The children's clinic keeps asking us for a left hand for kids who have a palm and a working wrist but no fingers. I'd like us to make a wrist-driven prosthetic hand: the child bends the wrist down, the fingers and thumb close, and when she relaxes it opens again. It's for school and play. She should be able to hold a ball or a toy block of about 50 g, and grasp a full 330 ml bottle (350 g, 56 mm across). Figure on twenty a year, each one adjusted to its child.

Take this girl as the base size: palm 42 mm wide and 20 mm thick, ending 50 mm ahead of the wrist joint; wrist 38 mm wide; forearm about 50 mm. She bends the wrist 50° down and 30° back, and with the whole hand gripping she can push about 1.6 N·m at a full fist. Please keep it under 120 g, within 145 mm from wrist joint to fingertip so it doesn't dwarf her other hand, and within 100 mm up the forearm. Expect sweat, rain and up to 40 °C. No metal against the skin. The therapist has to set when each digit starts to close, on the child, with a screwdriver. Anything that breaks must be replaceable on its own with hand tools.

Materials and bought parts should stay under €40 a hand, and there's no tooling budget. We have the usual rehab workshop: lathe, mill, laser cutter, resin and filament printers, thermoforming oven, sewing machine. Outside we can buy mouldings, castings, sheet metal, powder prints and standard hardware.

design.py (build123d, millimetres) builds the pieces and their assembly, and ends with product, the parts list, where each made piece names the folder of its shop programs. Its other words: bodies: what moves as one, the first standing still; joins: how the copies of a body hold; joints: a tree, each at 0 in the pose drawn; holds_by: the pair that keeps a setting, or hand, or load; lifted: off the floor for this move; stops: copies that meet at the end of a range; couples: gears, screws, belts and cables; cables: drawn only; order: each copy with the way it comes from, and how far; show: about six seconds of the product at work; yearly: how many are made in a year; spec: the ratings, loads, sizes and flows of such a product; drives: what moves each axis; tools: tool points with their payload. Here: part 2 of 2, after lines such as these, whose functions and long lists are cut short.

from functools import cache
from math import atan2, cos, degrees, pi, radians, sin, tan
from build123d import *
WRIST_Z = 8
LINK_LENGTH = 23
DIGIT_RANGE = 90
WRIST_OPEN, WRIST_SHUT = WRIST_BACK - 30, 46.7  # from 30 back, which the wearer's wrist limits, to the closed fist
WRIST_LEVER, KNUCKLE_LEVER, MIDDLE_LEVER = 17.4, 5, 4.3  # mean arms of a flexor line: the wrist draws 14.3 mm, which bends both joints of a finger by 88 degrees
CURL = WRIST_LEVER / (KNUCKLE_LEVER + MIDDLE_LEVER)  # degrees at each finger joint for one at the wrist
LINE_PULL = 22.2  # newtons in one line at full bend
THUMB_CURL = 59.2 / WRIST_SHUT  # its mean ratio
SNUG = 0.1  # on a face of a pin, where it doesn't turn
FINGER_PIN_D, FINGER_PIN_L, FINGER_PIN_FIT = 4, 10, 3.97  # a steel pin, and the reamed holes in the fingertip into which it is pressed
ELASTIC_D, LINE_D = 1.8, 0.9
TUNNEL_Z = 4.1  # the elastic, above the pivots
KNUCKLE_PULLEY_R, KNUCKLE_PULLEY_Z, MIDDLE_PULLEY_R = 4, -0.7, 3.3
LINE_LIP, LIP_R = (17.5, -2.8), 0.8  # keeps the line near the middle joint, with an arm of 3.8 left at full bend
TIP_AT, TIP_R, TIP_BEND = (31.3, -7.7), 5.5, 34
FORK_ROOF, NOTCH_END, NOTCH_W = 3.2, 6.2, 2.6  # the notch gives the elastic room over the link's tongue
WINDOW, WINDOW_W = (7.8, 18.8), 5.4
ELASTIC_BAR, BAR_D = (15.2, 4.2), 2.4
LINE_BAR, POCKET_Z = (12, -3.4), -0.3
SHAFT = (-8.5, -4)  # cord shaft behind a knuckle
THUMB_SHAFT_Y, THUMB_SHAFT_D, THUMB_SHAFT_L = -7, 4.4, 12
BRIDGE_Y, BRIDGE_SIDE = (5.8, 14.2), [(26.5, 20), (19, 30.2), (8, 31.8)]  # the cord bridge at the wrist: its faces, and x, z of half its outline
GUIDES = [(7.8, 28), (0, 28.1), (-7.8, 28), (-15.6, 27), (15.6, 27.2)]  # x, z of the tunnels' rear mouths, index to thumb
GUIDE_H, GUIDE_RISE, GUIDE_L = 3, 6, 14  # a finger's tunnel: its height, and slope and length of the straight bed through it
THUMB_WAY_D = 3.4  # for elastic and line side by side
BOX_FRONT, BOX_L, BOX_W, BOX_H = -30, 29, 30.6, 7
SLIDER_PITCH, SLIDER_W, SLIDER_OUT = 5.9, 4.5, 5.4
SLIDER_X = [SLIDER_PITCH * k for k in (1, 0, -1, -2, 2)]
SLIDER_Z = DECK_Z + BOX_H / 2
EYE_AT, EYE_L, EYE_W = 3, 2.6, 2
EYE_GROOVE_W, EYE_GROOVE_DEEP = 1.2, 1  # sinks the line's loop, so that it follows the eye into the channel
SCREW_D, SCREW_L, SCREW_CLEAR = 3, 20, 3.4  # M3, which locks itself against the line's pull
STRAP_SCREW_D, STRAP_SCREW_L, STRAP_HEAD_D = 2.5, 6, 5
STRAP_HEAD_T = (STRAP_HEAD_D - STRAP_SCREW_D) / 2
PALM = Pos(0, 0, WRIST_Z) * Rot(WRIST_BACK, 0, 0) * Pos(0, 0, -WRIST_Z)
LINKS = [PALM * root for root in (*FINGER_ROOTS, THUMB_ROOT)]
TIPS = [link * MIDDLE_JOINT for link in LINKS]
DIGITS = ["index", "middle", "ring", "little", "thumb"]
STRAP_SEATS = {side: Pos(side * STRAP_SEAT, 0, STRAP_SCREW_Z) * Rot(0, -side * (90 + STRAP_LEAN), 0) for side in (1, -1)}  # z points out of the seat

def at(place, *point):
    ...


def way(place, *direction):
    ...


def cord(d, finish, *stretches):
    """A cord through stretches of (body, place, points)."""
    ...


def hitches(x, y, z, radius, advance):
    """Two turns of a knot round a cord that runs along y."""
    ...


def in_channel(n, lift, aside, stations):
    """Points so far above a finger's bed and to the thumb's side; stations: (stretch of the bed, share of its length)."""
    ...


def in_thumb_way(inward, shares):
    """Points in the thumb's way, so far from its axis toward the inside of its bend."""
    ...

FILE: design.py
def elastic(n):
    """From its knot in the fingertip's window, above both pivots, over the palm and once round the bridge.
    Tied at about 2 N, it holds the digit open with 8 N mm against 1.7 N mm of weight; the fist stretches it by 17 mm."""
    digit, (x, z), (bar_y, bar_z) = DIGITS[n], GUIDES[n], ELASTIC_BAR
    loop, top = (BAR_D + ELASTIC_D) / 2, z + 4.6
    in_tip = [*hitches(0, bar_y - 5, bar_z + 0.4, 1.1, 2), (0, bar_y, bar_z + loop), (0, bar_y + loop, bar_z), (0, bar_y, bar_z - loop),
              (0, bar_y - 4, TUNNEL_Z), (0, WINDOW[0], TUNNEL_Z), (0, FORK_ROOF + 1.8, TUNNEL_Z + 0.3)]
    if digit == "thumb":
        shaft, back = [(0, THUMB_SHAFT_Y + 2, 5.6), (0, THUMB_SHAFT_Y + 0.4, 8)], in_thumb_way(-0.3, (0.33, 0.42, 0.5, 0.58, 0.66))
        tunnel, tail = [point + (-0.3, 0, 0.7) for point in in_thumb_way(0, (0.95, 0.78))], THUMB_TAIL
    else:
        shaft, back = [(0, SHAFT[1], 5.5), (0, SHAFT[1] - 1.3, 7.4)], in_channel(n, ELASTIC_D / 2 + SNUG, -0.6, [(1, t) for t in (1, 0.85, 0.7, 0.55, 0.4)])
        tunnel = in_channel(n, GUIDE_H - ELASTIC_D / 2, -0.4, [(0, 0.12), (0, 0.63)])
        tail = [(tunnel[1].X - 2.4, BRIDGE_Y[1] + 5, z + 4)]
    rear, front = (point.X for point in tunnel)
    round_bridge = [(front, BRIDGE_Y[1] + 2.5, top - 0.8), (front, BRIDGE_Y[1] - 1, top), (rear, BRIDGE_Y[0] + 0.6, top), (rear, BRIDGE_Y[0] - 1, z + 2.7),
                    *tunnel, *hitches(front, BRIDGE_Y[1] + 1.5, top - 0.8, 1.1, 2.2), *tail]
    in_link = [(0, y, TUNNEL_Z) for y in (LINK_LENGTH + 3, LINK_LENGTH, 1, -1.5)]
    return cord(ELASTIC_D, "black rubber", (f"{digit} tip", TIPS[n], in_tip), (f"{digit} link", LINKS[n], in_link),
                ("palm", LINKS[n], shaft), ("palm", PALM, back + round_bridge))


def flexor(n):
    """From its knot under the fingertip, below both pivots, beside the elastic to the bridge, and across the wrist to its tensioner pin."""
    digit, (bar_y, bar_z), pin_x = DIGITS[n], LINE_BAR, SLIDER_X[n]
    loop, nose, clear = (BAR_D + LINE_D) / 2, BOX_FRONT + SLIDER_OUT, (SLIDER_W + LINE_D) / 2 - EYE_GROOVE_DEEP
    in_tip = [*hitches(0, bar_y - 4, bar_z, 0.7, 1.5), (0, bar_y, bar_z + loop), (0, bar_y + loop, bar_z), (0, bar_y, bar_z - loop), (0, bar_y - 3, bar_z), (0, bar_y - 5, bar_z)]
    in_link = [(0, LINK_LENGTH, -MIDDLE_PULLEY_R - LINE_D / 2), (0, LINE_LIP[0], LINE_LIP[1] + LIP_R + LINE_D / 2),
               *[Vector(0, 0, KNUCKLE_PULLEY_Z) + Vector(0, 0, -KNUCKLE_PULLEY_R - LINE_D / 2).rotate(Axis.X, angle) for angle in (12, -35, -78)]]
    if digit == "thumb":
        back = in_thumb_way(THUMB_WAY_D / 2 - LINE_D / 2 - SNUG, [k / 14 for k in range(3, 15)])
    else:
        back = in_channel(n, LINE_D / 2 + SNUG, 0.8, [(2, 0.8), (2, 0.3), *[(1, k / 8) for k in range(8, -1, -1)], (0, 0.1), (0, 0)])
    on_pin = [*THUMB_SLACK * (digit == "thumb"), (pin_x, nose + 4, SLIDER_Z + 0.5), (pin_x, nose + 1.5, SLIDER_Z + 0.8), (pin_x, nose - 1, SLIDER_Z + clear), (pin_x, nose - EYE_AT + 0.5, SLIDER_Z),
              (pin_x, nose - 1, SLIDER_Z - clear), *hitches(pin_x, nose + 1, SLIDER_Z + 0.8, 0.8, 1.8), (pin_x - 2.4, nose + 2.4, SLIDER_Z + 2.4)]
    return cord(LINE_D, "#33331f plastic", (f"{digit} tip", TIPS[n], in_tip), (f"{digit} link", LINKS[n], in_link),
                ("palm", PALM, back), ("gauntlet", Pos(0, 0, 0), on_pin))


def put(names, direction, travel):
    return {"put": [names] if isinstance(names, str) else names, "from": direction, "travel": travel}


def copies(piece, count):
    return [f"{piece}-{n + 1}" for n in range(count)]


THUMB_BEND = (22, 16, 14)  # the point round which the thumb's way curves
THUMB_SLACK = [(19.5, -7, 25), (17.5, -15.5, 26.5)]  # the bow in the thumb's slack line
THUMB_TAIL = [(18.4, 16, 31.7), (21.5, 13.8, 31.3), (24.4, 11.2, 29.6), (26.4, 10, 26.2), (29.6, 8, 21)]  # the long end of the thumb's elastic
BLUE, WHITE = "#a3b8ee plastic", "#e6e7e3 plastic"
PRINTED = {"Gauntlet": BLUE, "Palm": BLUE, "Proximal link": WHITE, "Fingertip": WHITE, "Knuckle pin": WHITE, "Thumb pin": BLUE,
           "Wrist pin": BLUE, "Wrist cap": BLUE, "Tensioner block": BLUE, "Tensioner pin": BLUE, "Retention clip": BLUE}
SNAP_PINS = ["Knuckle pin", "Thumb pin", "Wrist pin"]  # PETG, as PLA prongs would crack
NUMBERED = list(enumerate(DIGITS, 1))
DOWN = way(PALM, 0, 0, -1)

product = {
    "name": "Wrist-driven prosthetic hand",
    "yearly": 20,
    "pieces": {
        **{name: {"folder": name.lower().replace(" ", "_"), "material": "PETG" if name in SNAP_PINS else "PLA", "finish": finish}
           for name, finish in PRINTED.items()},
        "Palm pad": {"folder": "palm_pad", "material": "foam", "finish": "white foam"},
        "Gauntlet pad": {"folder": "gauntlet_pad", "material": "foam", "finish": "white foam"},
        "Palm strap": {"folder": "palm_strap", "material": "fabric", "finish": "black fabric"},
        "Palm strap flap": {"folder": "palm_strap_flap", "material": "fabric", "finish": "black fabric"},
        "Tensioner screw": {"bought": f"ISO7045 M{SCREW_D}x{SCREW_L}", "finish": "stainless steel"},
        "Strap screw": {"bought": f"flat-head countersunk thread-forming screw {STRAP_SCREW_D} x {STRAP_SCREW_L}, head {STRAP_HEAD_D}", "material": "stainless steel 304", "finish": "stainless steel",
                        "threads": [{"male": True, "d": STRAP_SCREW_D, "pitch": -1, "from": [0, 0, -STRAP_HEAD_T], "to": [0, 0, -STRAP_SCREW_L]}]},
        "Finger pin": {"bought": f"parallel pin {FINGER_PIN_D} h8 x {FINGER_PIN_L}", "material": "stainless steel 304", "finish": "stainless steel"},
        "Tip sleeve": {"bought": "soft fingertip grip sleeve", "material": "silicone", "finish": "#e8bf2a plastic", "grams": 0.5},
    },
    "bodies": {
        "gauntlet": ["Gauntlet-1"],
        "palm": ["Palm-1", *copies("Knuckle pin", 2), "Thumb pin-1", "Palm pad-1", "Palm strap-1", "Palm strap flap-1", *copies("Strap screw", 4)],
        **{f"{d} link": [f"Proximal link-{n}"] for n, d in NUMBERED},
        **{f"{d} tip": [f"Fingertip-{n}", f"Finger pin-{n}", f"Tip sleeve-{n}"] for n, d in NUMBERED},
    },
    "joins": [
        *[[f"Finger pin-{n}", f"Fingertip-{n}", "press"] for n, _ in NUMBERED],
        *[[pin, "Palm-1", "snap"] for pin in (*copies("Knuckle pin", 2), "Thumb pin-1")],
        *[[f"Wrist cap-{n}", f"Wrist pin-{n}", "snap"] for n in (1, 2)],
        ["Retention clip-1", "Gauntlet-1", "snap"],
        *[[f"Tip sleeve-{n}", f"Fingertip-{n}", "press"] for n, _ in NUMBERED],  # stretched over the tip's bulb, and drawn as fitted
        ["Palm pad-1", "Palm-1", "glue"],  # self-adhesive foam
        ["Gauntlet pad-1", "Gauntlet-1", "glue"],
    ],
    "joints": [
        {"name": "wrist", "type": "hinge", "on": "gauntlet", "moves": "palm", "at": [0, 0, WRIST_Z], "axis": [-1, 0, 0],
         "range": [WRIST_OPEN, WRIST_SHUT], "holds_by": "hand", "lifted": True},
        *[{"name": f"{d} knuckle", "type": "hinge", "on": "palm", "moves": f"{d} link", "at": at(place, 0, 0, 0), "axis": way(place, -1, 0, 0),
           "range": [0, DIGIT_RANGE], "lifted": True} for d, place in zip(DIGITS, LINKS)],
        *[{"name": f"{d} middle joint", "type": "hinge", "on": f"{d} link", "moves": f"{d} tip", "at": at(place, 0, 0, 0), "axis": way(place, -1, 0, 0),
           "range": [0, DIGIT_RANGE], "lifted": True} for d, place in zip(DIGITS, TIPS)],
    ],
    "stops": [
        *[{"joint": f"{d} knuckle", "at": 0, "between": [f"Proximal link-{n}", "Palm-1"]} for n, d in NUMBERED],
        *[{"joint": f"{d} middle joint", "at": 0, "between": [f"Fingertip-{n}", f"Proximal link-{n}"]} for n, d in NUMBERED],
        {"joint": "wrist", "at": WRIST_SHUT, "between": ["Tip sleeve-5", "Fingertip-1"]},
    ],
    # The lines only pull: with the wrist further back than drawn they hang slack, and the digits stay on their stops.
    "couples": [{"follows": f"{d} {joint}", "drive": "wrist", "ratio": THUMB_CURL if d == "thumb" else CURL, "cable": True}
                for d in DIGITS for joint in ("knuckle", "middle joint")],
    # There is no motor, board or supply: the wearer's wrist pulls five flexor lines, and five elastics open the hand.
    # A line's pull keeps its tensioner screw's head on the block; while it hangs slack, pin and screw may slide back, captive in their channel.
    "cables": [make(n) for make in (flexor, elastic) for n in range(len(DIGITS))],
    "order": [
        put("Palm-1", [0, 0, 1], 40),
        *[step for (n, d), place in zip(NUMBERED, LINKS) for step in (
            {"group": d, "steps": [{"put": [f"Fingertip-{n}"]}, put(f"Proximal link-{n}", way(place, 0, -1, 0), 20),
                                   put(f"Finger pin-{n}", way(place, 1, 0, 0), 15)]},
            put(f"@{d}", way(place, 0, 1, 0), 20))],
        put("Thumb pin-1", way(LINKS[4], -1, 0, 0), 20),
        put("Knuckle pin-1", [1, 0, 0], 32),
        put("Knuckle pin-2", [-1, 0, 0], 32),
        put("Palm strap-1", DOWN, 20),
        put(["Strap screw-3", "Strap screw-4"], way(PALM * STRAP_SEATS[-1], 0, 0, 1), 7),
        put("Palm strap flap-1", DOWN, 20),
        put(["Strap screw-1", "Strap screw-2"], way(PALM * STRAP_SEATS[1], 0, 0, 1), 7),
        put("Palm pad-1", way(PALM, 0, -1, 0), 50),
        put("Gauntlet-1", [0, -1, 0], 25),
        put("Wrist pin-1", [-1, 0, 0], 16),
        put("Wrist pin-2", [1, 0, 0], 16),
        put("Wrist cap-1", [1, 0, 0], 10),
        put("Wrist cap-2", [-1, 0, 0], 10),
        {"group": "tensioner", "steps": [{"put": ["Tensioner block-1"]}, put(copies("Tensioner pin", 5), [0, 1, 0], 30),
                                         put(copies("Tensioner screw", 5), [0, -1, 0], 30)]},
        put("@tensioner", [0, -1, 0], 65),
        put("Retention clip-1", [0, -1, 0], 30),
        put("Gauntlet pad-1", [0, 0, -1], 30),
        *[put(f"Tip sleeve-{n}", way(place * Rot(-TIP_BEND, 0, 0), 0, 1, 0), 25) for (n, _), place in zip(NUMBERED, TIPS)],
    ],
    "show": [{"move": {"wrist": WRIST_SHUT}, "seconds": 1.8}, {"move": {"wrist": 0}, "seconds": 1.4},
             {"move": {"wrist": WRIST_SHUT}, "seconds": 1.4}, {"move": {"wrist": 0}, "seconds": 1.4}],
    # A full 330 ml bottle, 56 across, lies on the rim and against the front edge of the palm strap. The fingers don't close round it, but hold it by friction,
    # which must be 0.4 to 0.5, so every tip wears a soft sleeve.
    "tools": [{"on": "Palm-1", "at": at(PALM, 0, 50.5, -28), "payload_kg": 0.35}],
    "drives": [],  # body-powered
    "spec": {
        "grams": 112,  # an estimate: 130 g of filament, less supports, plus screws, steel pins, sleeves and cords
        "work": [{"drive": "wrist", "by": "hand", "out": "index knuckle", "travel": CURL * WRIST_SHUT, "newtons": LINE_PULL * KNUCKLE_LEVER}],
        "loads": [{"on": pin, "newtons": LINE_PULL, "way": [0, 1, 0]} for pin in copies("Tensioner pin", 5)],
    },
}
